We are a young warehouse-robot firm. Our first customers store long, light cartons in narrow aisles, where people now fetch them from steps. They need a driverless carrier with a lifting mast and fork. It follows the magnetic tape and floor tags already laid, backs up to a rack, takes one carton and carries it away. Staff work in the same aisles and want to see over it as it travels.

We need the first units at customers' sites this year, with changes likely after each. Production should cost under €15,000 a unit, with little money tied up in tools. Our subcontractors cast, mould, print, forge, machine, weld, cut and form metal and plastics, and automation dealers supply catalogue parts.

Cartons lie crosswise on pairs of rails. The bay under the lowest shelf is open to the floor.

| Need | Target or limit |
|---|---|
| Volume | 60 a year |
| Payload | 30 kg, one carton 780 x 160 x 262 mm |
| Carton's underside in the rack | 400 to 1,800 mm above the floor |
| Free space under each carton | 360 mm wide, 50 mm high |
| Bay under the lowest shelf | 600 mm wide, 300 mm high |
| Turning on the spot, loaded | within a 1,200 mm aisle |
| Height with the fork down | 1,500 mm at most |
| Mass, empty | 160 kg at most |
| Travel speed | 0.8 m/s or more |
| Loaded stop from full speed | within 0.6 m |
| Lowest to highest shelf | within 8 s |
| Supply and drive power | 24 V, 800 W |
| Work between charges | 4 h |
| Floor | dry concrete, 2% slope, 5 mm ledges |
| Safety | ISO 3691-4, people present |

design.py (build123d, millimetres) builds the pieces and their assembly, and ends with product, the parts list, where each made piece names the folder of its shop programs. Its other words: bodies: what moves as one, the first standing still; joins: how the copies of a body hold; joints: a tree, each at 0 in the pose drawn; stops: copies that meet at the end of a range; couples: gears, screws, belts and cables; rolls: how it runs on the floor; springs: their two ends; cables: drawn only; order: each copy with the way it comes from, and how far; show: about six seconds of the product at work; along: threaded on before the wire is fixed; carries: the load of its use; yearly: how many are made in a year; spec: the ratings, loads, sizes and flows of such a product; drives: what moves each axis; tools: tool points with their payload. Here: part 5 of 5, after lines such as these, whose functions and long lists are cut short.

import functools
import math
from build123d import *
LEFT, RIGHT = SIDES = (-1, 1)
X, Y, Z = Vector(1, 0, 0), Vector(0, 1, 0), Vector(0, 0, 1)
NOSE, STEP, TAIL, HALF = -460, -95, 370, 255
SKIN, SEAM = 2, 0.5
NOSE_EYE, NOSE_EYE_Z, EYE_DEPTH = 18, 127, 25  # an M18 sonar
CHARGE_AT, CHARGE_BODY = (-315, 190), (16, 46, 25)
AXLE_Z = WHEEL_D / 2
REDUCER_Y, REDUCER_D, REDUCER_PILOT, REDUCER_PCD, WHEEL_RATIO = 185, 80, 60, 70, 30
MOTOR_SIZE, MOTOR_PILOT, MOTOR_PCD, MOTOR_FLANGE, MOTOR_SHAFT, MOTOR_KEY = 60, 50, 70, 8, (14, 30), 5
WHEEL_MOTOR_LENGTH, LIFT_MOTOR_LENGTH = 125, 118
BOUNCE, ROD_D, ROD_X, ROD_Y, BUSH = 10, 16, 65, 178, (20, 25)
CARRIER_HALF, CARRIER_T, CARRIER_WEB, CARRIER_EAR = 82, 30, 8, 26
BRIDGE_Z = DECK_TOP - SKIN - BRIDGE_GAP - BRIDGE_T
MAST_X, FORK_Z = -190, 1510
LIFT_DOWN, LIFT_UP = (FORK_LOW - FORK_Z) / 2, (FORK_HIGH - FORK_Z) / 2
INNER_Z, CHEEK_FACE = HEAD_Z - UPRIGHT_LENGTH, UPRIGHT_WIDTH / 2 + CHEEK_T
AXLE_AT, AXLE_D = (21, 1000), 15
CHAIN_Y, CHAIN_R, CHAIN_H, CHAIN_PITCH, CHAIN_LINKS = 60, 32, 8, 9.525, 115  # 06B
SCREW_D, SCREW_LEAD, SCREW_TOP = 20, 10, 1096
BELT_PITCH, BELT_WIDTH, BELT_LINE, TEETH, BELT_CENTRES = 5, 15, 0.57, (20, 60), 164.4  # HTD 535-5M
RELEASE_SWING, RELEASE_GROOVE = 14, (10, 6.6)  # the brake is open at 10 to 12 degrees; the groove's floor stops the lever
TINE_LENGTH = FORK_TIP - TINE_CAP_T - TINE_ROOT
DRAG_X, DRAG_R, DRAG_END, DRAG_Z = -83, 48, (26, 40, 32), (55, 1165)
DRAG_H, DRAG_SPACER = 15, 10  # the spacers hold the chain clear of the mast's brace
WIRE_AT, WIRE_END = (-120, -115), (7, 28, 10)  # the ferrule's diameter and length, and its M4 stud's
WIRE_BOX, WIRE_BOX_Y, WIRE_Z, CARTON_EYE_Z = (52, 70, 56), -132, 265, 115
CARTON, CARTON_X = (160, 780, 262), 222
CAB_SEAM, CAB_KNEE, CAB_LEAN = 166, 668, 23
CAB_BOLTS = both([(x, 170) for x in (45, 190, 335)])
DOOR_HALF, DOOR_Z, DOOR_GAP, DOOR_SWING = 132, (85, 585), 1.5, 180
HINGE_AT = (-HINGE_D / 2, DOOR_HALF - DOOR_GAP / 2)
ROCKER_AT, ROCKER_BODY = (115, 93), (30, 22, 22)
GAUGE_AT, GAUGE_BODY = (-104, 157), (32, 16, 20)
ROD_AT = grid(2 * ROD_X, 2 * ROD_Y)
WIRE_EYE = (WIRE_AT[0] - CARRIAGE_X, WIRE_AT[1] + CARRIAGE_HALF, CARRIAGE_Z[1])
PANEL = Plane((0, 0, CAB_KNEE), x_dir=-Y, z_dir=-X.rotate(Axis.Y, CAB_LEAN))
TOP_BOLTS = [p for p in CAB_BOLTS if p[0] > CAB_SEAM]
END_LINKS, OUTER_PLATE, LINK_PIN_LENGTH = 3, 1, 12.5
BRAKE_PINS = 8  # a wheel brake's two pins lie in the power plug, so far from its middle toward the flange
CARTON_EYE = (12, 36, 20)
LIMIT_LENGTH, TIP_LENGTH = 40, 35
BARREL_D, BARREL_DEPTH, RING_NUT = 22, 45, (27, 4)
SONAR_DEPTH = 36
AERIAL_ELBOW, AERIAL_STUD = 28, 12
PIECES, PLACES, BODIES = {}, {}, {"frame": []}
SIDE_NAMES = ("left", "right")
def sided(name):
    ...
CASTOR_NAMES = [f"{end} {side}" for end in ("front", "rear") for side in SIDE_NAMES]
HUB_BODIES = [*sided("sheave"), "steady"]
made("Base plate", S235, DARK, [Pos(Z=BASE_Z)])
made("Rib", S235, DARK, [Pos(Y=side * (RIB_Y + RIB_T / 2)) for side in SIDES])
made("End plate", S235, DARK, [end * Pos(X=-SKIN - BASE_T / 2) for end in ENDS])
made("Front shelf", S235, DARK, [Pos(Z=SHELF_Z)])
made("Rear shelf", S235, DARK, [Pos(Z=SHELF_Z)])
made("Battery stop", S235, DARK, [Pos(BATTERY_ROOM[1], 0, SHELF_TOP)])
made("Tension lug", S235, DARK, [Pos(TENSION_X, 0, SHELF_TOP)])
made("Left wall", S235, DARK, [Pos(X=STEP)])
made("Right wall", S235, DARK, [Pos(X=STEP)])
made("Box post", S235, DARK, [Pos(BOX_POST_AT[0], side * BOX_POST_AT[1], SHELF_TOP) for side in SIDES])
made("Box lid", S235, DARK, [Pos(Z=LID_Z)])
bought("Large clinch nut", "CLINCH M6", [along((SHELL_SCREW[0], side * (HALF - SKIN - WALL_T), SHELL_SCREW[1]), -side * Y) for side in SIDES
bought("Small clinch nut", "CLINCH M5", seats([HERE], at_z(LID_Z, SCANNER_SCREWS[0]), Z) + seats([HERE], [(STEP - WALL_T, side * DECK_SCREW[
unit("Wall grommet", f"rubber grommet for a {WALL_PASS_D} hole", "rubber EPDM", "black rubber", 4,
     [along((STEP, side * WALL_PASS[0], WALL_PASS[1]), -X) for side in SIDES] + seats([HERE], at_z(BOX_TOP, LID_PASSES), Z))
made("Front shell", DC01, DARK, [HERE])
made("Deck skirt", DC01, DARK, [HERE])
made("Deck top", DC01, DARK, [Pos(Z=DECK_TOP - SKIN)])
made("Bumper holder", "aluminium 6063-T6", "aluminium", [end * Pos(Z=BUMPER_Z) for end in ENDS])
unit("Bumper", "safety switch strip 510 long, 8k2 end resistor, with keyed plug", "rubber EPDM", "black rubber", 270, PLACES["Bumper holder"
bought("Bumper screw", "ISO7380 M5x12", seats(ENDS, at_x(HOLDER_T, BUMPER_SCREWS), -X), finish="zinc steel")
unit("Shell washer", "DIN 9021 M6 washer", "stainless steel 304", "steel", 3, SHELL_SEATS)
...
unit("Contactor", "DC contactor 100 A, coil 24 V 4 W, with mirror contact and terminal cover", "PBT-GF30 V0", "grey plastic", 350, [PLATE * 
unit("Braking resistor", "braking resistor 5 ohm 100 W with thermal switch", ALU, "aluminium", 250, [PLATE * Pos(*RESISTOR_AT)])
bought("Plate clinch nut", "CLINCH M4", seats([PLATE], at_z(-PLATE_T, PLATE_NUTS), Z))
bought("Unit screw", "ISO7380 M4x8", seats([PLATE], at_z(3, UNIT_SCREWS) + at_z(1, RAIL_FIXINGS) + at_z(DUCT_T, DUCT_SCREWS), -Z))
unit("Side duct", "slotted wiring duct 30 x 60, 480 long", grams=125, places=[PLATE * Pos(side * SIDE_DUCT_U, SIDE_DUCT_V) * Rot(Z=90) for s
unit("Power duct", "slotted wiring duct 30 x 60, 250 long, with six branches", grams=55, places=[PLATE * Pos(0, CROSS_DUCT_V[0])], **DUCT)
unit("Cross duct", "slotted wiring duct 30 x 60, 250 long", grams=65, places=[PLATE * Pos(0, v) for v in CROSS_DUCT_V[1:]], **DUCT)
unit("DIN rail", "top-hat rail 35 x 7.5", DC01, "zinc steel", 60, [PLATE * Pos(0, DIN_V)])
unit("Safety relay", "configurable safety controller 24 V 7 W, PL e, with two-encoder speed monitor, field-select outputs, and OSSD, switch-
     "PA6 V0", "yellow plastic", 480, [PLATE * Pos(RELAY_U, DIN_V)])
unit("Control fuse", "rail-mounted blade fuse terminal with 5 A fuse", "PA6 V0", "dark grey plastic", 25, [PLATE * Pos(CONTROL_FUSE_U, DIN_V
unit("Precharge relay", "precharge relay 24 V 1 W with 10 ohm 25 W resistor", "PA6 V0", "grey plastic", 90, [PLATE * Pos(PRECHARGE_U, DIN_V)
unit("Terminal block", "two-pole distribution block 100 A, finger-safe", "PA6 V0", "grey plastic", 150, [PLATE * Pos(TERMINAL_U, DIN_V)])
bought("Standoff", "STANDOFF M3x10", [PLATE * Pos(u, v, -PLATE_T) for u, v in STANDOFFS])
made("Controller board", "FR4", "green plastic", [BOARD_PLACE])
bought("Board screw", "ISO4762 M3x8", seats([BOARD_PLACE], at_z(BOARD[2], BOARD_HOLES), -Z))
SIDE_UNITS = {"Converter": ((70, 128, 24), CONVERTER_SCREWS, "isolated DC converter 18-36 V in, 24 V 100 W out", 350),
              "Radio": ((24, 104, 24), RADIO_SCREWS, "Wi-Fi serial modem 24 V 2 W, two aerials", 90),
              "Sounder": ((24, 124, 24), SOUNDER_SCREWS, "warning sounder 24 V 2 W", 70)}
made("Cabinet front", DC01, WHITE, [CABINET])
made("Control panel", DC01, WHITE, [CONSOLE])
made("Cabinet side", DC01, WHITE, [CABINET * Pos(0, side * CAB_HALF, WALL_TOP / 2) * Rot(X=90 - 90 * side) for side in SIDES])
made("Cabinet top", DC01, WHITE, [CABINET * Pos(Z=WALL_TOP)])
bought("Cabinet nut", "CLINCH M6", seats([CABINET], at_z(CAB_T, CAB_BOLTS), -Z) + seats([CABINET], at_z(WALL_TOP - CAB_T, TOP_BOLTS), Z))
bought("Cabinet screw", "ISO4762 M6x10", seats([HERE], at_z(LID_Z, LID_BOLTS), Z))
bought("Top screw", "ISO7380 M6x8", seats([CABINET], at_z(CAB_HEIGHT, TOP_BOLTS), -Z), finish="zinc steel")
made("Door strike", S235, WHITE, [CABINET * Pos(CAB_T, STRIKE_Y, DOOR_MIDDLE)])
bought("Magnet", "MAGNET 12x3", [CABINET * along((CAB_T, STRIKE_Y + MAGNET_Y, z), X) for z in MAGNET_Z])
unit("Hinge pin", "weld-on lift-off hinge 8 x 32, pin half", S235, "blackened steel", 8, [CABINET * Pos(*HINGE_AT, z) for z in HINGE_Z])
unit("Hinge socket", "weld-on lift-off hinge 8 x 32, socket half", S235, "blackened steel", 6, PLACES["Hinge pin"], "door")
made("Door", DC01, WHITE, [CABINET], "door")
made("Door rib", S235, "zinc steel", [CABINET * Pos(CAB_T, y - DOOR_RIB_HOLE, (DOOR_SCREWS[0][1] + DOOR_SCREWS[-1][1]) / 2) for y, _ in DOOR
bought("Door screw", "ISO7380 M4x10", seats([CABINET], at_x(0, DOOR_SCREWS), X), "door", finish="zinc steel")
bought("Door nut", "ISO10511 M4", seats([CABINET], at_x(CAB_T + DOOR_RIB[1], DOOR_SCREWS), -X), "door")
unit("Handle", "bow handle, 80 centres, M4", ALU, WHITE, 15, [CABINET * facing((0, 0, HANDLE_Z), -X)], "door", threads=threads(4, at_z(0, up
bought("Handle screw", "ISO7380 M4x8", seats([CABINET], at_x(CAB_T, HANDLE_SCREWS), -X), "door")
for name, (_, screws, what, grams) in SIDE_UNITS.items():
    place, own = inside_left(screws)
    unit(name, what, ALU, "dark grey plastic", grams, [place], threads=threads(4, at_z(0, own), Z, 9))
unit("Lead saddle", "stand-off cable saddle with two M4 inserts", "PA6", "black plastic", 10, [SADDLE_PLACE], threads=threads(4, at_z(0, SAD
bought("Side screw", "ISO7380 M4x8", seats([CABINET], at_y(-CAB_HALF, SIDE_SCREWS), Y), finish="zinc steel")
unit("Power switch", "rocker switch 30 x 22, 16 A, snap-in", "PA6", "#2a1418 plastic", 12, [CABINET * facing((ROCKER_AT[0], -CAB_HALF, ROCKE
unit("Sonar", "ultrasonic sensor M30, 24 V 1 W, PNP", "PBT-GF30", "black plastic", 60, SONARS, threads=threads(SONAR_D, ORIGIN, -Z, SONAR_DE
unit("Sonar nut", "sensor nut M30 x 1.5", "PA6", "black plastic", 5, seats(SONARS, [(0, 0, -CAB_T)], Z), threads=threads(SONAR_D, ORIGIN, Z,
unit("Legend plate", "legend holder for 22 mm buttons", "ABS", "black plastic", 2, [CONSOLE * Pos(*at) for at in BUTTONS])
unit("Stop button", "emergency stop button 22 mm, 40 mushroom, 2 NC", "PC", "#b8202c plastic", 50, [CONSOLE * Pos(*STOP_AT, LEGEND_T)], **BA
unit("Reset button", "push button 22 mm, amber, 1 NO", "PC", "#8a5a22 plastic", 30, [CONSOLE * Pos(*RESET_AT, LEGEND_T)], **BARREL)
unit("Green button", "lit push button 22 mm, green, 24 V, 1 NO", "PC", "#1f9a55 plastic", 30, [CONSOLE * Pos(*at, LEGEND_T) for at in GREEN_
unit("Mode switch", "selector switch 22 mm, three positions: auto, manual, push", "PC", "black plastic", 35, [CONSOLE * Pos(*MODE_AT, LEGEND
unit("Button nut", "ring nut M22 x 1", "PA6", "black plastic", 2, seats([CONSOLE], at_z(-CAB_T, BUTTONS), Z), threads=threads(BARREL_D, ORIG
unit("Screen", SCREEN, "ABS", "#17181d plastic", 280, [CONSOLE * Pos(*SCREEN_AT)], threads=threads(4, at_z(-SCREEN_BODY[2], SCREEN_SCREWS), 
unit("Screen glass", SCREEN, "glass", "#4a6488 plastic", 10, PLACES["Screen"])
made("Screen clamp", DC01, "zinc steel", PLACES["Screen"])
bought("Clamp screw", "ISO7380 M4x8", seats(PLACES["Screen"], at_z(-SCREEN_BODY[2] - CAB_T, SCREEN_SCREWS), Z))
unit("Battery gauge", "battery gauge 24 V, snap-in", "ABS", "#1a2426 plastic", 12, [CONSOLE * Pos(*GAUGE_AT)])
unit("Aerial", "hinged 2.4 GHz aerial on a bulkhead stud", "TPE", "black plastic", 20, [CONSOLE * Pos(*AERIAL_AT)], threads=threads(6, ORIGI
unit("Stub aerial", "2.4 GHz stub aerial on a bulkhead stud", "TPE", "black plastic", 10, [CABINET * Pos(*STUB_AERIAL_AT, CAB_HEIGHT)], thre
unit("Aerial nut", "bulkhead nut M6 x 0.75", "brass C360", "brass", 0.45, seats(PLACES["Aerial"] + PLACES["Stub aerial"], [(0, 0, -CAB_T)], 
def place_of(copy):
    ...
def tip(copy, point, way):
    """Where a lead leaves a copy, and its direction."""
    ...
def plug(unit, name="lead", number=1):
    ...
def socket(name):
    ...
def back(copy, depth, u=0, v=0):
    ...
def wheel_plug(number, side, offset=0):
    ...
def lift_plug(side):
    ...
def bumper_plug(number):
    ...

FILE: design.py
def lead(d, start, way, end, finish="black rubber", on="frame", moving=None):
    """A cable from plug to plug, in straight runs with bends of over three diameters' radius.
    way lists the runs: "z380" goes to that height, a bare "z" to the far plug's. The first two bends ride on the body named as moving."""
    radius = 3.3 * d
    first, last = (point + out * radius * (max(map(abs, out)) < 0.99) for point, out in (start, end))
    corners = [first]
    for run in way.split():
        k = "xyz".index(run[0])
        corners.append(Vector([(float(run[1:]) if run[1:] else tuple(last)[k]) if i == k else v for i, v in enumerate(corners[-1])]))
    corners = [start[0], *(p for p in corners if min((p - start[0]).length, (p - end[0]).length) > 0.01), end[0]]
    through = [start]
    for a, b, c in zip(corners, corners[1:], corners[2:]):
        enters, leaves = (b - a).normalized(), (c - b).normalized()
        reach = radius * math.tan(math.radians(enters.get_angle(leaves) / 2))
        through += [(b - enters * reach, enters), (b + leaves * reach, leaves)]
    through.append((end[0], -end[1]))
    return {"d": d, "finish": finish, "through": [[moving if moving and k < 5 else on, tuple(p), tuple(out)] for k, (p, out) in enumerate(through)]}


def lift_chain(n):
    """An 06B roller chain from the fixed anchor over the sheave to the carriage, which doubles the mast's stroke.
    Its links are drawn as a round cable"""
    fixed, moving = (tip(f"Lift chain-{k}", (0, 0, END_LINKS * CHAIN_PITCH + CHAIN_H / 2), Z)[0] for k in (n, n + 2))
    centre = Vector(MAST_X + AXLE_AT[0], fixed.Y, INNER_Z + AXLE_AT[1])
    over = [["mast", tuple(centre - (CHAIN_R * X).rotate(Axis.Y, turn)), tuple(Z.rotate(Axis.Y, turn))] for turn in range(0, 181, 45)]
    return {"d": CHAIN_H, "finish": "blackened steel", "through": [["frame", tuple(fixed), (0, 0, 1)], *over, ["fork", tuple(moving), (0, 0, -1)]]}


def drag_end(number, way, u=0, w=DRAG_END[2] / 2):
    return tip(f"Drag chain end-{number}", Vector(u, 0, w) + way * (DRAG_END[1] if way.Y else DRAG_END[0]) / 2, way)


def drag_chain(side):
    """Carries the fork's 7-core lead. Its loop rolls at half the fork's speed, as the inner mast does.
    Its links are drawn as two round cables, one for each side of its width, that ride on the mast"""
    fixed, moving = (drag_end(n, -Y, w=(DRAG_END[2] + side * (DRAG_END[2] - DRAG_H)) / 2)[0] for n in (1, 2))
    centre = Vector((fixed.X + moving.X) / 2, fixed.Y, fixed.Z - 15 - LIFT_UP)
    loop = [["mast", tuple(centre - (DRAG_R * X).rotate(Axis.Y, -turn)), tuple(-Z.rotate(Axis.Y, -turn))] for turn in range(0, 181, 45)]
    return {"d": DRAG_H, "finish": "black plastic", "through": [["frame", tuple(fixed), (0, 0, -1)], *loop, ["fork", tuple(moving), (0, 0, 1)]]}


def draw_wire():
    return {"d": 1.2, "finish": "steel", "through": [["frame", (*WIRE_AT, WIRE_Z + WIRE_BOX[1] / 2 + 10), (0, 0, 1)], ["fork", (*WIRE_AT, FORK_Z + WIRE_EYE[2] - SKIN - WIRE_END[1]), (0, 0, 1)]]}


def strap(d, start, end, finish):
    """A short link between two plugs that face each other."""
    return {"d": d, "finish": finish, "through": [["frame", tuple(start[0]), tuple(start[1])], ["frame", tuple(end[0]), tuple(-end[1])]]}


RED, BLUE, ORANGE, GREY, VIOLET, YELLOW = (f"{colour} plastic" for colour in ("#b5231d", "#24479c", "#d9701a", "#74777c", "#5d3a8c", "#d9b81a"))

# Supply rails
#   Battery, 25.6 V, 10 mm2: 40 A slow fuse at the pack, isolator, contactor, terminal block, then a 4 mm2 pair to each of the three drives
#     (a second's peak: 26 A a wheel, 52 A for the lift). The precharge relay fills the drives' capacitors for 0.3 s before the contactor closes.
#   Charging, 20 A, 4 mm2: socket, 25 A fuse at the pack, the pack's charge port.
#   Control, 24 V 4 A: 4 mm2 from the contactor's input, 5 A fuse on the rail behind the door, power switch, converter, controller board.
#     The board feeds the sensors, the screen, the radio and the safety relay, which feeds its own sensors. The battery gauge hangs on the converter's input, where the pack's own voltage stands.
#   Logic, 5 V 0.5 A and 3.3 V 0.2 A: made on the board.
# Loads
#   Wheel motors: servo drives 1 (left) and 2 (right), by the orange leads; encoders by the grey ones; brakes (0.45 A) by a black 0.5 mm2 pair each.
#   Lift motor, encoder and screw brake (0.85 A): servo drive 3, which also switches the braking resistor. The drives hang on the board's CAN bus.
#   Each brake hangs on its own drive's safe brake output, which a fault or STO opens on the DC side, into a varistor: it closes in 30 ms.
#   Tape sensors, tag reader, draw-wire encoder and code reader: the board's first RS-485 bus; screen and radio: its second.
#   Each bus socket has a TVS array, and each pin-out on the board has a plug of its own series or pin count.
#   Scanners' warning fields, sonars, limit sensors, carton and tip sensors, start, pause and mode: the board's opto inputs. Watchdog, sounder and button lamps: its outputs.
# Stop circuit, category 3
#   The stop button, the OSSD pairs of both scanners and of the low sonars, both bumpers, both wheel brakes' release switches, the charging socket's pilot
#     and the board's watchdog pulse go to the safety relay. It opens each drive's STO pair and the contactor, and takes no reset until the mirror contact
#     shows the contactor open. A slack chain opens the lift's STO.
#   The wheel brakes give 240 N, less than the tyres' grip. A latched hand release keeps STO open; at each start the wheel drives also pull against
#     their closed brakes at 80% of that, and the relay refuses to run if an encoder moves.
#   The relay has speed and direction from both wheel encoders, by the drives' speed leads, and the fork's height from the travel sensor. It selects
#     each scanner's field by two antivalent pairs in the fields lead, and stops the vehicle if it runs faster than the selected field allows:
#       field     speed       laden stop   length beyond the bumper
#       travel    0.94 m/s    0.46 m       0.6 m, ahead only, with the travel sensor covered
#       slow      0.3 m/s     0.08 m       0.2 m, either way, at any height of the fork
#       docking   0.1 m/s     0.02 m       0.05 m and no wider than the vehicle, so the tail goes between the rack's legs and up to a wall
#       behind    any         none         0.05 m, for the scanner that faces away from the travel
#     The lift runs at standstill or docking speed, with the docking fields clear.
#   The front scanner's plane is 410 high. The two low sonars guard the floor under it, 85 high and 0.6 m ahead, where their beams cover 620 of width:
#     they see ISO 3691-4's lying test piece. The eye sonar fills the wedge between them. All three are passed over at docking speed, which the bumper stops in 10 of its 20 mm.
#   Mode "manual" mutes a pressed bumper, a scanner, a sonar or a slack switch while the reset button is held, to creep clear at docking speed.
#   Mode "push" keeps STO open and feeds the wheel drives' release inputs from the control rail, which opens both wheel brakes.
CABLES = [
    # Lift
    lift_chain(1), lift_chain(2), drag_chain(LEFT), drag_chain(RIGHT), draw_wire(),
    # Power
    lead(7, plug("Battery", "plus"), "x165 z x215 y x", plug("Main fuse", "battery"), RED),
    lead(7, plug("Battery", "charge"), "x165 z x215 y x", plug("Charge fuse", "battery")),
    strap(8, plug("Terminal block", "lift"), plug("Servo drive", "supply", 3), "black rubber"),
    lead(7, plug("Main fuse", "line"), "x75 z175 x-180 z225 y z x", plug("Isolator", "in"), RED),
    lead(7, plug("Isolator", "out"), "x-240 z225 y x z", plug("Contactor", "in"), RED),

    lead(7, plug("Battery", "minus"), "x110 z182 x z410 y z", plug("Terminal block", "minus"), BLUE),
    lead(7, plug("Contactor", "out"), "z550 y z", plug("Terminal block", "plus"), RED),
    lead(8, plug("Terminal block", "left"), "z580 y z", plug("Servo drive", "supply", 1)),
    lead(8, plug("Terminal block", "right"), "z580 y z", plug("Servo drive", "supply", 2)),
    lead(4, plug("Precharge relay", "link"), "z420 y z", plug("Contactor", "precharge")),
    lead(7, back("Charge socket-1", CHARGE_BODY[2], v=-10), "y z230 x-165 z180 x75 z x", plug("Charge fuse", "line")),
    lead(4, plug("Contactor", "tap"), "z420 x-385 y z390 x z", plug("Control fuse", "in"), RED),
    lead(3, plug("Control fuse", "out"), "z421 y-45 x-365 z400 y-152 x z y", back("Power switch-1", ROCKER_BODY[2], v=-5), RED),
    lead(3, back("Power switch-1", ROCKER_BODY[2], v=5), "y-145 z645 x y z", plug("Converter", "in"), RED),
    lead(3, plug("Terminal block", "control"), "z430 x-365 y-140 z630 x-330 y x z", plug("Converter", "return"), BLUE),
    lead(4, plug("Converter", "out"), "z870 y z x", socket("supply")),
    lead(3, plug("Converter", "gauge"), "z645 x-360 y-150 z960 x-340 y x z", back("Battery gauge-1", GAUGE_BODY[2])),
    # Motors
    lead(7, wheel_plug(1, -1), "z172 y-140 x z585 y z", plug("Servo drive", "motor", 1), ORANGE, moving="left carrier"),
    lead(5, wheel_plug(1, 1), "z164 y-130 x-125 z197 x-295 y-95 z350 x-360 y-130 z590 y x z", plug("Servo drive", "encoder", 1), GREY, moving="left carrier"),
    lead(4, wheel_plug(1, -1, BRAKE_PINS), "z162 y-140 x-352 z580 y x z", plug("Servo drive", "brake", 1), moving="left carrier"),
    lead(7, wheel_plug(2, 1), "z172 y140 x z585 y z", plug("Servo drive", "motor", 2), ORANGE, moving="right carrier"),
    lead(5, wheel_plug(2, -1), "z164 y140 x-295 y90 z350 x-330 y130 z560 x-365 y75 x y z", plug("Servo drive", "encoder", 2), GREY, moving="right carrier"),
    lead(4, wheel_plug(2, 1, BRAKE_PINS), "z175 y135 x-355 z585 y x z", plug("Servo drive", "brake", 2), moving="right carrier"),
    lead(7, lift_plug(-1), "z290 y-132 x z572 y z", plug("Servo drive", "motor", 3), ORANGE),
    lead(5, lift_plug(1), "z255 x-350 y135 z590 x-315 y75 x-360 y x z", plug("Servo drive", "encoder", 3), GREY),
    lead(4, plug("Brake coil"), "y135 x-360 z585 y x z", plug("Servo drive", "brake", 3)),
    lead(5, plug("Braking resistor"), "z955 x-375 y x z", plug("Servo drive", "resistor", 3)),
    lead(4, socket("bus"), "x-335 y-10 z800 y55 x-365 y85 x y z", plug("Servo drive", "bus out", 2), VIOLET),
    lead(4, plug("Servo drive", "bus in", 2), "z795 y z", plug("Servo drive", "bus in", 3), VIOLET),
    lead(4, plug("Servo drive", "bus out", 3), "z790 x-355 y x z", plug("Servo drive", "bus out", 1), VIOLET),
    # Stop circuit
    lead(4, back("Stop button-1", BARREL_DEPTH), "z995 y140 x-315 z585 y-40 z555 x y z", plug("Safety relay", "stop"), YELLOW),
    lead(4, back("Reset button-1", BARREL_DEPTH), "z995 x-355 z950 y-150 z550 x-385 y x z", plug("Safety relay", "reset"), YELLOW),
    lead(4, back("Mode switch-1", BARREL_DEPTH, 5), "y-145 z995 x-320 z555 y-75 x y z", plug("Safety relay", "mode"), YELLOW),
    lead(4, plug("Scanner", "safety", 1), "x y z", plug("Safety relay", "front scanner"), YELLOW),
    lead(4, plug("Scanner", "safety", 2), "x65 z135 y-120 z170 x z395 y z", plug("Safety relay", "rear scanner"), YELLOW),
    lead(4, bumper_plug(1), "x-400 z75 y-118 x-430 z150 y-145 x-350 z375 x-380 y x z", plug("Safety relay", "front bumper"), YELLOW),
    lead(4, bumper_plug(2), "x70 y125 z155 x z380 x-310 y x z", plug("Safety relay", "rear bumper"), YELLOW),
    lead(4, plug("Slack switch", number=1), "z1130 y-115 x-320 z1000 y-150 z410 y-75 x y z", plug("Safety relay", "left chain"), YELLOW),
    lead(4, plug("Slack switch", number=2), "z1145 y135 z1050 x-315 z790 y-150 z395 x-370 y x z", plug("Safety relay", "right chain"), YELLOW),
    lead(4, plug("Scanner", "fields", 1), "x-330 z425 x-365 y x-405 z x", plug("Safety relay", "front fields"), YELLOW),
    lead(4, plug("Scanner", "fields", 2), "x165 z135 y-115 z165 x-405 y-85 z390 y-55 z y x", plug("Safety relay", "rear fields"), YELLOW),
    lead(4, plug("Servo drive", "speed", 1), "x-420 y z x", plug("Safety relay", "left speed"), YELLOW),
    lead(4, plug("Servo drive", "speed", 2), "x-405 y z x", plug("Safety relay", "right speed"), YELLOW),
    lead(4, tip("Travel sensor-1", LIMIT_LENGTH * Z, Z), "y130 x-335 z530 x-365 y x-405 z x", plug("Safety relay", "travel"), YELLOW),
    lead(3, plug("Wheel motor", "release", 1), "z170 y-116 x-405 y-90 z y x", plug("Safety relay", "left release"), YELLOW, moving="left carrier"),
    lead(3, plug("Wheel motor", "release", 2), "z170 y116 x-325 z245 x-415 y z x", plug("Safety relay", "right release"), YELLOW, moving="right carrier"),
    lead(3, plug("Low sonar", number=1), "y-164 z x-330 y x", plug("Sonar controller", "left"), YELLOW),
    lead(3, plug("Low sonar", number=2), "y170 z150 y150 x-330 z y x", plug("Sonar controller", "right"), YELLOW),
    lead(4, plug("Sonar controller", "safety"), "x-355 y x-405 z x", plug("Safety relay", "low sonars"), YELLOW),
    lead(3, back("Eye sonar-1", EYE_DEPTH), "x-420 z150 y z x", plug("Safety relay", "eye"), GREY),
    lead(4, back("Charge socket-1", CHARGE_BODY[2], v=10), "y-210 x-355 z350 y z390 x z", plug("Safety relay", "pilot"), YELLOW),
    lead(3, plug("Safety relay", "coil"), "z415 y z", plug("Contactor", "coil"), YELLOW),
    lead(3, plug("Safety relay", "mirror"), "z410 y-30 x-315 y x z", plug("Contactor", "mirror"), YELLOW),
    lead(3, plug("Safety relay", "precharge"), "z405 x-315 y x z", plug("Precharge relay", "control"), YELLOW),
    lead(4, plug("Safety relay", "left drive"), "z580 x-370 z610 x y-135 z800 y z", plug("Servo drive", "stop", 1), YELLOW),
    lead(4, plug("Safety relay", "right drive"), "z550 x-365 z580 x-330 y130 z800 x-370 y x z", plug("Servo drive", "stop", 2), YELLOW),
    lead(4, plug("Safety relay", "lift drive"), "z560 x-360 y-100 x-330 y-130 z810 y x-370 z780 x z", plug("Servo drive", "stop", 3), YELLOW),
    lead(4, plug("Safety relay", "board"), "z595 x-355 z805 y-10 z y x", socket("safety"), YELLOW),
    lead(3, plug("Safety relay", "watchdog"), "z565 x-365 y-135 z y x", socket("watchdog"), YELLOW),
    # Sensors
    lead(4, plug("Tape sensor", number=1), "z80 y95 x-295 y145 z155 x-345 z805 y110 z y x", socket("front tape"), GREY),
    lead(4, plug("Tape sensor", number=2), "z105 y145 x190 z165 x-325 y110 x-355 y140 z805 x-385 y x-335 z x", socket("rear tape"), GREY),
    lead(4, plug("Tag reader"), "z175 x130 y-135 x-295 z365 x-325 z805 y x-355 z x", socket("tag"), GREY),
    lead(4, plug("Scanner", "data", 1), "x-315 y-140 z790 x-360 y-70 z y x", socket("front scanner"), GREY),
    lead(4, plug("Scanner", "data", 2), "x200 z175 y145 x-305 z365 x-335 z805 y z x", socket("rear scanner"), GREY),
    lead(4, back("Sonar-1", SONAR_DEPTH), "x-390 z530 y-150 x-335 z805 y z x", socket("left sonar"), GREY),
    lead(4, back("Sonar-2", SONAR_DEPTH), "x-410 y150 x-355 z805 y90 z y x", socket("right sonar"), GREY),
    lead(4, tip("Limit sensor-1", LIMIT_LENGTH * Z, Z), "y-130 x-290 y-100 z345 x-350 y-130 z y x", socket("lower limit"), GREY),
    lead(4, tip("Limit sensor-2", LIMIT_LENGTH * Z, Z), "y-135 z1050 x-335 z960 y z x", socket("upper limit"), GREY),
    lead(4, plug("Wire encoder"), "x-300 y-100 z335 x-350 y-135 z870 y z x", socket("height"), GREY),
    lead(5, drag_end(1, Y), "z1210 y70 x-335 z965 y135 z y x", socket("fork"), GREY),
    # Panel
    lead(4, plug("Screen"), "x-345 y-30 z y x", socket("screen"), GREY),
    lead(4, back("Mode switch-1", BARREL_DEPTH, -5), "y-70 z955 x-340 z y x", socket("mode"), GREY),
    lead(4, back("Green button-1", BARREL_DEPTH), "z955 x-335 y-70 z895 y z x", socket("start"), GREY),
    lead(4, back("Green button-2", BARREL_DEPTH), "x-315 z995 y x-365 z955 x-335 z x", socket("pause"), GREY),
    lead(4, plug("Radio", "data"), "z970 x-325 y-90 x-365 z895 y x-335 z x", socket("radio"), GREY),
    lead(2, back("Aerial-1", AERIAL_STUD), "x y-135 z y", plug("Radio", "aerial")),
    lead(2, back("Stub aerial-1", AERIAL_STUD), "z1200 x z1215 y z", plug("Radio", "stub")),
    lead(3, plug("Sounder"), "z905 x-345 z y x", socket("sounder"), GREY),
    # On the fork, to the drag chain
    lead(3, plug("Code reader"), "z1540 y134 x z1600 y z", drag_end(2, Y, w=22), on="fork"),
    lead(3, tip("Carton sensor-1", (CARTON_EYE[0] / 2, 0, 10), X), "y60 z1600 y x z", drag_end(2, Y, w=10), on="fork"),
    lead(3, back("Tip sensor-1", 0), "x-52 y x-80 z x", drag_end(2, -X, w=4), on="fork"),
    lead(3, back("Tip sensor-2", 0), "x-52 y x-80 z x", drag_end(2, -X, w=8), on="fork"),
]

# ================================================================ joins and order of assembly
def every(*names):
    return [f"{name}-{k + 1}" for name in names for k in range(len(PLACES[name]))]


def axis_of(copy):
    return place_of(copy).z_axis.direction


def pairs(first, second, how):
    """Joins the copies of two pieces in their order, the fewer shared out among the more."""
    a, b = every(first), every(second)
    count = max(len(a), len(b))
    return [[a[k * len(a) // count], b[k * len(b) // count], how] for k in range(count)]


def put(what, way=None, travel=60):
    names = [what] if isinstance(what, str) else what
    names = [copy for name in names for copy in (every(name) if name in PLACES else [name])]
    return {"put": names, **({"from": tuple(way), "travel": travel} if way else {})}


def carry(what, *moves):
    """A step of several straight moves, from its place outward."""
    return {**put(what), "path": [tuple(move) for move in moves]}


def drive(what, travel=50):
    """Steps that bring screws, nuts and the like in along their own axes; those that point alike go in together."""
    lots = {}
    for copy in put(what)["put"]:
        lots.setdefault(tuple(round(v, 4) + 0 for v in axis_of(copy)), []).append(copy)
    return [put(names, Vector(way), travel) for way, names in lots.items()]


def share(name, k, parts=2):
    """The copies of a piece that belong to one of several like units."""
    names = every(name)
    return names[k * len(names) // parts:(k + 1) * len(names) // parts]


def group(name, *steps):
    return {"group": name, "steps": list(steps)}


# MIG fillets on frame, mast and fork; TIG seams, ground flush, on deck and cabinet.
# The battery stop is welded at its ends only, and the rear end plate left and right of the scanner.
WELDS = [("Rib", "Base plate"), ("End plate", "Base plate"), ("Rib", "Front shelf"), ("Rib", "Rear shelf"), ("Left wall", "Base plate"), ("Right wall", "Base plate"),
         ("Box post", "Front shelf"), ("Box post", "Box lid"), ("Left wall", "Box lid"), ("Right wall", "Box lid"), ("Deck skirt", "Deck top"),
         ("Mast post", "Mast foot"), ("Mast brace", "Mast foot"), ("Mast brace", "Mast post"), ("Mast post", "Guide plate"), ("Guide plate", "Mast foot"), ("Anchor arm", "Mast post"),
         ("Battery stop", "Rear shelf"), ("Tension lug", "Front shelf"), ("Stop bar", "Foot cheek"),
         ("Beam spacer", "Fork plate"), ("Beam spacer", "Fork beam"), ("Tine", "Fork beam"), ("Control panel", "Cabinet front"), ("Cabinet side", "Cabinet front"), ("Cabinet top", "Cabinet front"),
         ("Cabinet top", "Control panel"), ("Door strike", "Cabinet front"), ("Hinge pin", "Cabinet front"), ("Hinge socket", "Door")]
# Screws in tapped holes are set with medium threadlocker; nuts on moving parts are self-locking or jammed.
PRESSES = [("Rod bush", "Wheel carrier"), ("Foot dowel", "Front shelf"), ("Fork dowel", "Carriage plate"),
           ("Bumper", "Bumper holder"), ("Tube plug", "Fork beam"), ("Post plug", "Mast post"),
           # Standoffs and clinch nuts are clinched, and rivet nuts are upset behind the wall
           ("Standoff", "Electrical plate"), ("Plate clinch nut", "Electrical plate"), ("Plate rivet nut", "Mast post")]
GLUED = [("Tyre", "Wheel core"),  # a tyre maker casts it onto the primed rim
         ("Tine pad", "Tine"), ("Battery pad", "Rear shelf"), ("Magnet", "Door strike")]
WALLS = every("Left wall", "Right wall")
WALL_NUTS = list(zip(every("Large clinch nut"), every("Small clinch nut")[-2:]))
LID_NUTS = every("Small clinch nut")[:-2]
UPRIGHTS = every("Front upright", "Rear upright")
CABINET_NUTS = {nut: "Cabinet front-1" if x < CAB_SEAM else f"Cabinet side-{1 + (y > 0)}" for nut, (x, y) in zip(every("Cabinet nut"), CAB_BOLTS + TOP_BOLTS)}
DIN_UNITS = ["Safety relay", "Terminal block", "Precharge relay", "Control fuse"]
SNAPS = [("Charge socket", "Front shell"), ("Power switch", "Cabinet front"), ("Battery gauge", "Control panel"), *((name, "DIN rail") for name in DIN_UNITS)]
HUB_PIECES = every("Chain sheave", "Screw steady")
JOINS = [*(join for lot, how in ((WELDS, "weld"), (PRESSES, "press"), (GLUED, "glue"), (SNAPS, "snap")) for a, b in lot for join in pairs(a, b, how)),
         ["End plate-1", "Front shelf-1", "weld"], ["End plate-2", "Rear shelf-1", "weld"], ["Left wall-1", "Rib-1", "weld"], ["Right wall-1", "Rib-2", "weld"],
         ["Limit tab-1", "Mast post-1", "weld"],
         *([nut, "Box lid-1", "press"] for nut in LID_NUTS), *([nut, wall, "press"] for wall, nuts in zip(WALLS, WALL_NUTS) for nut in nuts),
         *([nut, "Mast post-2", "press"] for nut in every("Chain rivet nut")), *([nut, sheet, "press"] for nut, sheet in CABINET_NUTS.items()),
         *([dowel, bar, "press"] for dowel, bar in zip(every("Cheek dowel"), UPRIGHTS)),
         *([outer, hub, "press"] for outer, hub in zip(every("Bearing outer ring"), HUB_PIECES)),
         *(["Carton-1", pad, "rests"] for pad in every("Tine pad"))]


def wheel_drive(k):
    n, out, name = k + 1, SIDES[k] * Y, SIDE_NAMES[k]
    bushes = share("Rod bush", k)
    return [group(f"{name} drive", put(f"Wheel carrier-{n}"), put(bushes[0::2], -Z), put(bushes[1::2], Z), put(f"Wheel buffer-{n}", Z),
                  put([f"Reducer {part}-{n}" for part in ("case", "output", "input")], -out, 80), *drive(share("Reducer screw", k))),
            put(f"@{name} drive", out, 260),
            carry([f"Wheel motor-{n}", f"Wheel rotor-{n}"], (MOTOR_SHAFT[1] + 5) * X, 160 * Z),
            put(f"Wheel key-{n}", X, 10),
            group(f"{name} wheel", put(f"Wheel core-{n}"), put(f"Tyre-{n}", out)),
            put(f"@{name} wheel", out, 80)]


def hub_with_bearing(k):
    n, way = k + 1, axis_of(HUB_PIECES[k])
    return [group(HUB_BODIES[k], put(HUB_PIECES[k]), put([f"Bearing outer ring-{n}", f"Bearing inner ring-{n}"], way, 30), put(f"Circlip-{n}", way, 20)),
            put(f"@{HUB_BODIES[k]}", way, 30), *drive(f"End washer-{n}"), *drive(f"End screw-{n}")]


def sheet_with_nuts(name, copy):
    return group(name, put(copy), *drive([nut for nut, sheet in CABINET_NUTS.items() if sheet == copy], 10))


FRAME_STEPS = [
    put("Base plate"), put("Rib", Z), put("End plate", Z), put(["Front shelf", "Rear shelf"], Z), put(["Battery stop", "Tension lug"], Z),
    *(group(f"{side} wall", put(wall), *drive(nuts, 10)) for side, wall, nuts in zip(SIDE_NAMES, WALLS, WALL_NUTS)), put("@left wall", Z, 200), put("@right wall", Z, 200),
    put("Box post", Z), group("lid", put("Box lid"), *drive(LID_NUTS, 10)), put("@lid", Z),
    put(every("Wall grommet")[:2], X, 20), put(every("Wall grommet")[2:], Z, 20), put("Foot dowel", Z),
    *(put([f"Castor {part}-{k + 1}" for part in ("plate", "fork", "wheel")], -Z, 110) for k in range(4)), *drive("Castor screw"),
    put(["Tape sensor", "Tag reader"], -Z), *drive("Floor sensor screw"),
    *drive(["Deck duct", "Charge fuse", "Main fuse", "Low sonar"]), *drive("Rib screw"), carry("Isolator", -80 * X, 100 * Y), *drive("Isolator screw"),
    carry("Sonar controller", -50 * X, -100 * Y), *drive("Sonar controller screw"),
    *wheel_drive(0), *wheel_drive(1), carry("Wheel motor screw", (WHEEL_MOTOR_LENGTH + 12) * X, 180 * Z), *drive("Hub washer"), *drive("Hub screw"),
    put("Guide rod", Z, 170), *drive("Rod screw"), put("Wheel spring", Z, 100), put("Spring bridge", Z), *drive("Bridge screw"),
    group("rear scanner", put("Scanner plate"), put("Scanner-2", Z), *drive(share("Scanner screw", 1))), put("@rear scanner", -Z, 100), *drive("Scanner plate screw"),
    put("Battery pad", Z), put("Battery", Z), put("Battery strap", Z, 100), *drive("Strap screw"),
    group("deck", put("Deck skirt"), put("Deck top", Z)), put("@deck", X, 480), *drive("Deck screw")]
# Each block is run onto its rail first and screwed tight there, so that it finds its own line.
MAST_STEPS = [
    group("screw unit", put("Bearing housing"), *(put([f"Thrust outer ring-{n}", f"Thrust inner ring-{n}"], Z) for n in (1, 2)), put("Bearing cap", Z), *drive("Cap screw"),
          put(["Ball screw", "Ball nut"], Z, 130), put("Thrust spacer", -Z, 100), put("Locknut", -Z, 100), put("Brake plate", -Z, 100), *drive("Housing screw"),
          put("Screw key", X, 10), put(["Brake coil", "Brake disc", "Release yoke"], -Z, 80), *drive("Brake screw"),
          put("Slide washer", Z, 340), put("Nut block", Z, 340), *drive("Flange screw"), *hub_with_bearing(2)),
    group("front upright", put("Front upright"), put("Cheek dowel-1", Y)),
    group("fixed mast", put("Mast foot"), put("Mast post", Z), put("Mast brace", Z), put("Guide plate", X), put("Anchor arm", X), put("Limit tab", -Y),
          *drive(["Plate rivet nut", "Chain rivet nut", "Post plug"], 20), put("Rail-1", X), *drive(share("Rail screw", 0)), *(put(block, Z, 480) for block in every("Mast block")),
          put("@front upright", X), *drive("Mast block screw"), put("Brake spacer", Z),
          carry("@screw unit", 70 * Z, 150 * X), *drive("Brake plate screw"), *drive("Lift buffer", 20),
          put(share("Limit nut", 0), X, 30), *drive(["Limit sensor", "Travel sensor"], 60), *drive(share("Limit nut", 1), 60)),
    put("@fixed mast", Z, 340), *drive("Foot screw"), *drive("Release lever", 100), put("Loom clip", Z), *drive("Clip screw"),
    group("lift motor", put("Motor plate"), put(["Lift motor", "Lift rotor"], Z), *drive("Lift motor screw", 150), put("Motor pulley", -Z), *drive("Pulley set screw", 50)),
    carry("@lift motor", 50 * Z, -160 * X),
    # From below, with the frame on trestles: the belt is hooked over the pinion's flange, and the large pulley goes up into its loop.
    # The belt is tensioned and checked through the open hatch before the guard goes on.
    carry("Belt", -16 * X, -25 * Z, 16 * X, -60 * Z), put("Screw pulley", -Z, 90), *drive("Stub washer"), *drive("Stub screw"),
    *drive("Tension screw"), *drive("Motor plate washer"), *drive("Motor plate screw"), put("Belt guard", -Z, 90), *drive("Guard screw", 80),
    group("rear upright", put("Rear upright"), put("Cheek dowel-2", Y), put("Rail-2", X), *drive(share("Rail screw", 1)), *drive("Overrun screw")), put("@rear upright", X),
    *(group(f"{name} cheek", put(f"Foot cheek-{k + 1}"), put(f"Stop bar-{k + 1}", SIDES[k] * Y)) for k, name in enumerate(SIDE_NAMES)),
    put("@left cheek", -Y), put("@right cheek", Y), put("Head cheek-1", -Y), put("Head cheek-2", Y), *drive(["Cheek screw", "Nut block screw"]),
    *(put(block, Z, 460) for block in every("Carriage block")),

    group("carriage", put("Carriage plate"), put("Chain lug", -X), *drive("Lug screw"), put("Fork dowel", X), put("Carton sensor", X), *drive("Carton sensor screw"),
          group("reader", put("Reader plate"), put("Code reader", Y), *drive("Reader screw")), put("@reader", Y), *drive("Reader plate screw"),
          put("Wire bracket", -Y), *drive("Wire bracket screw")),
    put("@carriage", X, 160), *drive("Carriage block screw"),
    put("Head axle", Y, 130), *drive("Axle spacer"), *hub_with_bearing(0), *hub_with_bearing(1),
    *(group(f"anchor {n}", put(f"Chain anchor-{n}"), put(f"Lift chain-{n}", Z, 20), put(f"Link pin-{n}", -Y, 20), put(f"Link clip-{n}", Z, 10), put(f"Anchor locknut-{n}", -Z, 30))
      for n in range(1, 5)),
    *(carry(f"@anchor {n}", 22 * Z) for n in range(1, 5)), *drive("Anchor nut", 20), put("Slack switch", Z, 40), *drive("Slack switch screw"),
    group("head", put("Head plate"), put("Chain keeper", -Z), *drive("Keeper screw")), put("@head", Z, 80), *drive("Head screw"),
    put("Drag spacer", Y), put("Drag chain end", Y), *drive(["Fixed end screw", "Moving end screw"]),
    *(group(f"tip {n}", put(f"Tine cap-{n}"), put(f"Tip sensor-{n}", X), put(f"Tip nut-{n}", -X, 30)) for n in (1, 2)),
    group("fork", put("Fork beam"), put("Tine", X), put("Beam spacer", -X), put("Fork plate", -X), put(every("Grommet")[:2], X, TINE_LENGTH + 10), put("Grommet-3", -X),
          *drive("Tube plug"), put("@tip 1", X), put("@tip 2", X), *drive("Tine screw"), put("Tine pad", Z)),
    put("@fork", X), *drive("Fork screw"), carry("Wire encoder", 15 * Y, 140 * Z), *drive("Encoder screw"), put("Wire end", -Z, 20), *drive("Wire nut", 20)]
# The looms are laid before the cabinet slides on from the front; none lies within its flanges' path.
# The power switch's leads come out through its cut-out, and are plugged on before it snaps in.
COVER_STEPS = [
    group("electrics", put("Electrical plate"), put(["Standoff", "Plate clinch nut"], X, 20),
          put(["Servo drive", "Contactor", "Braking resistor", "DIN rail", "Side duct"], -X), put(["Power duct", "Cross duct"], -X, 70), *drive("Unit screw"),
          put(DIN_UNITS, -X), put("Controller board", -X), *drive("Board screw")),
    put("@electrics", -X, 170), *drive("Plate screw"), put("Scanner-1", -X), *drive(share("Scanner screw", 0)),
    sheet_with_nuts("cabinet front", "Cabinet front-1"), *(sheet_with_nuts(f"{name} side", copy) for name, copy in zip(SIDE_NAMES, every("Cabinet side"))),
    group("cabinet", put("@cabinet front"), put("Control panel", Z), put("@left side", X), put("@right side", X), put("Cabinet top", Z), *drive("Top screw"),
          put("Door strike", X), put("Hinge pin", -X), put("Magnet", X),
          put([*SIDE_UNITS, "Lead saddle"], Y), *drive("Side screw"), *drive(["Sonar", "Legend plate", "Battery gauge", "Aerial", "Stub aerial"], 60),
          put(["Screen", "Screen glass"], PANEL.z_dir), put("Screen clamp", -PANEL.z_dir), *drive("Clamp screw"),
          *drive(["Stop button", "Reset button", "Green button", "Mode switch"], 60), *drive(["Button nut", "Sonar nut"]), *drive("Aerial nut", 15)),
    put("@cabinet", -X, 400), *drive("Cabinet screw"), *drive("Power switch"),
    group("shell", put("Front shell"), *drive("Eye sonar"), *drive("Eye nut")), put("@shell", -X, 380), *drive("Shell washer"), *drive("Shell screw"), *drive("Charge socket"),
    *(group(f"{end} bumper", put(f"Bumper holder-{k + 1}"), put(f"Bumper-{k + 1}", SIDES[k] * X, 40)) for k, end in enumerate(("front", "rear"))),
    put("@front bumper", -X), put("@rear bumper", X), *drive("Bumper screw"),
    group("door", put("Door"), put("Hinge socket", -X), put("Door rib", X), *drive("Door screw"), *drive("Door nut"), put("Handle", -X), *drive("Handle screw")),
    {**put("@door", Z, 20), "turn": {"at": (NOSE + HINGE_AT[0], HINGE_AT[1], 0), "axis": (0, 0, -1), "angle": 100}},
    put("Carton", Z)]

# ================================================================ joints and drives
WHEEL_TORQUE = 0.64 * WHEEL_RATIO * 0.9
LIFT_FORCE = 1.27 * TEETH[1] / TEETH[0] * 0.95 * 2 * math.pi / (SCREW_LEAD / 1000) * 0.9


def joint(name, kind, on, copy, axis, **more):
    return {"name": name, "type": kind, "on": on, "moves": more.pop("moves", name), "at": tuple(place_of(copy).position), "axis": tuple(axis), **more}


JOINTS = [joint("lift", "slide", "frame", "Front upright-1", Z, moves="mast", range=[LIFT_DOWN, LIFT_UP]),
          joint("fork", "slide", "mast", "Carriage plate-1", Z, range=[LIFT_DOWN, LIFT_UP]),
          joint("screw", "hinge", "frame", "Thrust inner ring-1", Z),
          joint("lift rotor", "hinge", "frame", "Lift rotor-1", Z),
          joint("steady", "hinge", "screw", "Screw steady-1", Z),
          joint("release", "hinge", "frame", "Release yoke-1", -X, range=[0, RELEASE_SWING], holds_by="hand"),
          joint("door", "hinge", "frame", "Hinge pin-1", -Z, range=[0, DOOR_SWING], lifts_off=True, holds_by=["Magnet-1", "Door-1"])]
COUPLES = [{"follows": "screw", "drive": "lift", "ratio": -360 / SCREW_LEAD, "between": ["Ball screw-1", "Ball nut-1"], "unit": True},
           {"follows": "lift rotor", "drive": "screw", "between": ["Motor pulley-1", "Screw pulley-1"], "belt": "Belt-1"},
           {"follows": "fork", "drive": "lift", "ratio": 1, "cable": True}]  # pulled by the two lift chains, which are listed as cables
STOPS = [{"joint": "lift", "at": LIFT_DOWN, "between": ["Stop bar-1", "Lift buffer-1"]}, {"joint": "lift", "at": LIFT_UP, "between": ["Stop bar-1", "Lift buffer-3"]},
         {"joint": "release", "at": 0, "between": ["Release yoke-1", "Brake coil-1"]}, {"joint": "release", "at": RELEASE_SWING, "between": ["Release lever-1", "Brake plate-1"]},
         {"joint": "door", "at": 0, "between": ["Door-1", "Door strike-1"]}]
DRIVES = [{"joint": "lift", "by": ["Lift motor-1", "Lift rotor-1"], "rated": round(LIFT_FORCE, -2), "peak": round(2.5 * LIFT_FORCE, -2), "speed": 125, "brake": True}]
for n, side in enumerate(SIDE_NAMES, 1):
    JOINTS += [joint(f"{side} suspension", "slide", "frame", f"Wheel carrier-{n}", Z, moves=f"{side} carrier", range=[-BOUNCE, BOUNCE]),
               joint(f"{side} wheel", "hinge", f"{side} carrier", f"Wheel core-{n}", Y),
               joint(f"{side} rotor", "hinge", f"{side} carrier", f"Wheel rotor-{n}", X),
               joint(f"{side} sheave", "hinge", "mast", f"Chain sheave-{n}", Y)]  # a toothless idler
    COUPLES.append({"follows": f"{side} rotor", "drive": f"{side} wheel", "ratio": WHEEL_RATIO, "between": [f"Reducer input-{n}", f"Reducer output-{n}"], "unit": True})
    STOPS += [{"joint": f"{side} suspension", "at": -BOUNCE, "between": [f"Wheel carrier-{n}", "Base plate-1"]},
              {"joint": f"{side} suspension", "at": BOUNCE, "between": [f"Wheel buffer-{n}", "Spring bridge-1"]}]
    DRIVES.append({"joint": f"{side} wheel", "by": [f"Wheel motor-{n}", f"Wheel rotor-{n}"], "rated": round(WHEEL_TORQUE), "peak": 50, "speed": 3000 * 6 / WHEEL_RATIO, "brake": True})
for n, name in enumerate(CASTOR_NAMES, 1):
    JOINTS += [joint(f"{name} swivel", "hinge", "frame", f"Castor fork-{n}", Z), joint(f"{name} castor", "hinge", f"{name} swivel", f"Castor wheel-{n}", Y)]

product = {
    "name": "Lifting-mast carton AGV",
    "yearly": 60,
    "pieces": PIECES,
    "bodies": BODIES,
    "joins": JOINS,
    "joints": JOINTS,
    "stops": STOPS,
    "couples": COUPLES,
    "drives": DRIVES,
    "tools": [{"on": "Tine-1", "at": (CARTON_X, 0, FORK_Z), "payload_kg": 30}],
    "springs": [{"copy": f"Wheel spring-{k + 1}", "from": ["frame", (x, y, BRIDGE_Z)], "to": [f"{SIDE_NAMES[y > 0]} carrier", (x, y, AXLE_Z + CARRIER_EAR)]} for k, (x, y) in enumerate(ROD_AT)],
    "rolls": {"along": [1, 0, 0], "wheels": [*zip(sided("wheel"), every("Tyre")), *((f"{name} castor", wheel) for name, wheel in zip(CASTOR_NAMES, every("Castor wheel")))]},
    "cables": CABLES,
    "order": FRAME_STEPS + MAST_STEPS + COVER_STEPS,
    "show": [{"move": {"roll": -500}, "seconds": 1.2}, {"move": {"lift": LIFT_DOWN}, "seconds": 2}, {"move": {"lift": LIFT_UP}, "seconds": 2.4},
             {"move": {"roll": 0}, "seconds": 1.2}, {"move": {"lift": 0}, "seconds": 1}],
    "carries": [{"on": every("Tine"), "newtons": 300}],
    "spec": {"grams": 130000, "volts": 24, "watts": 800},
}
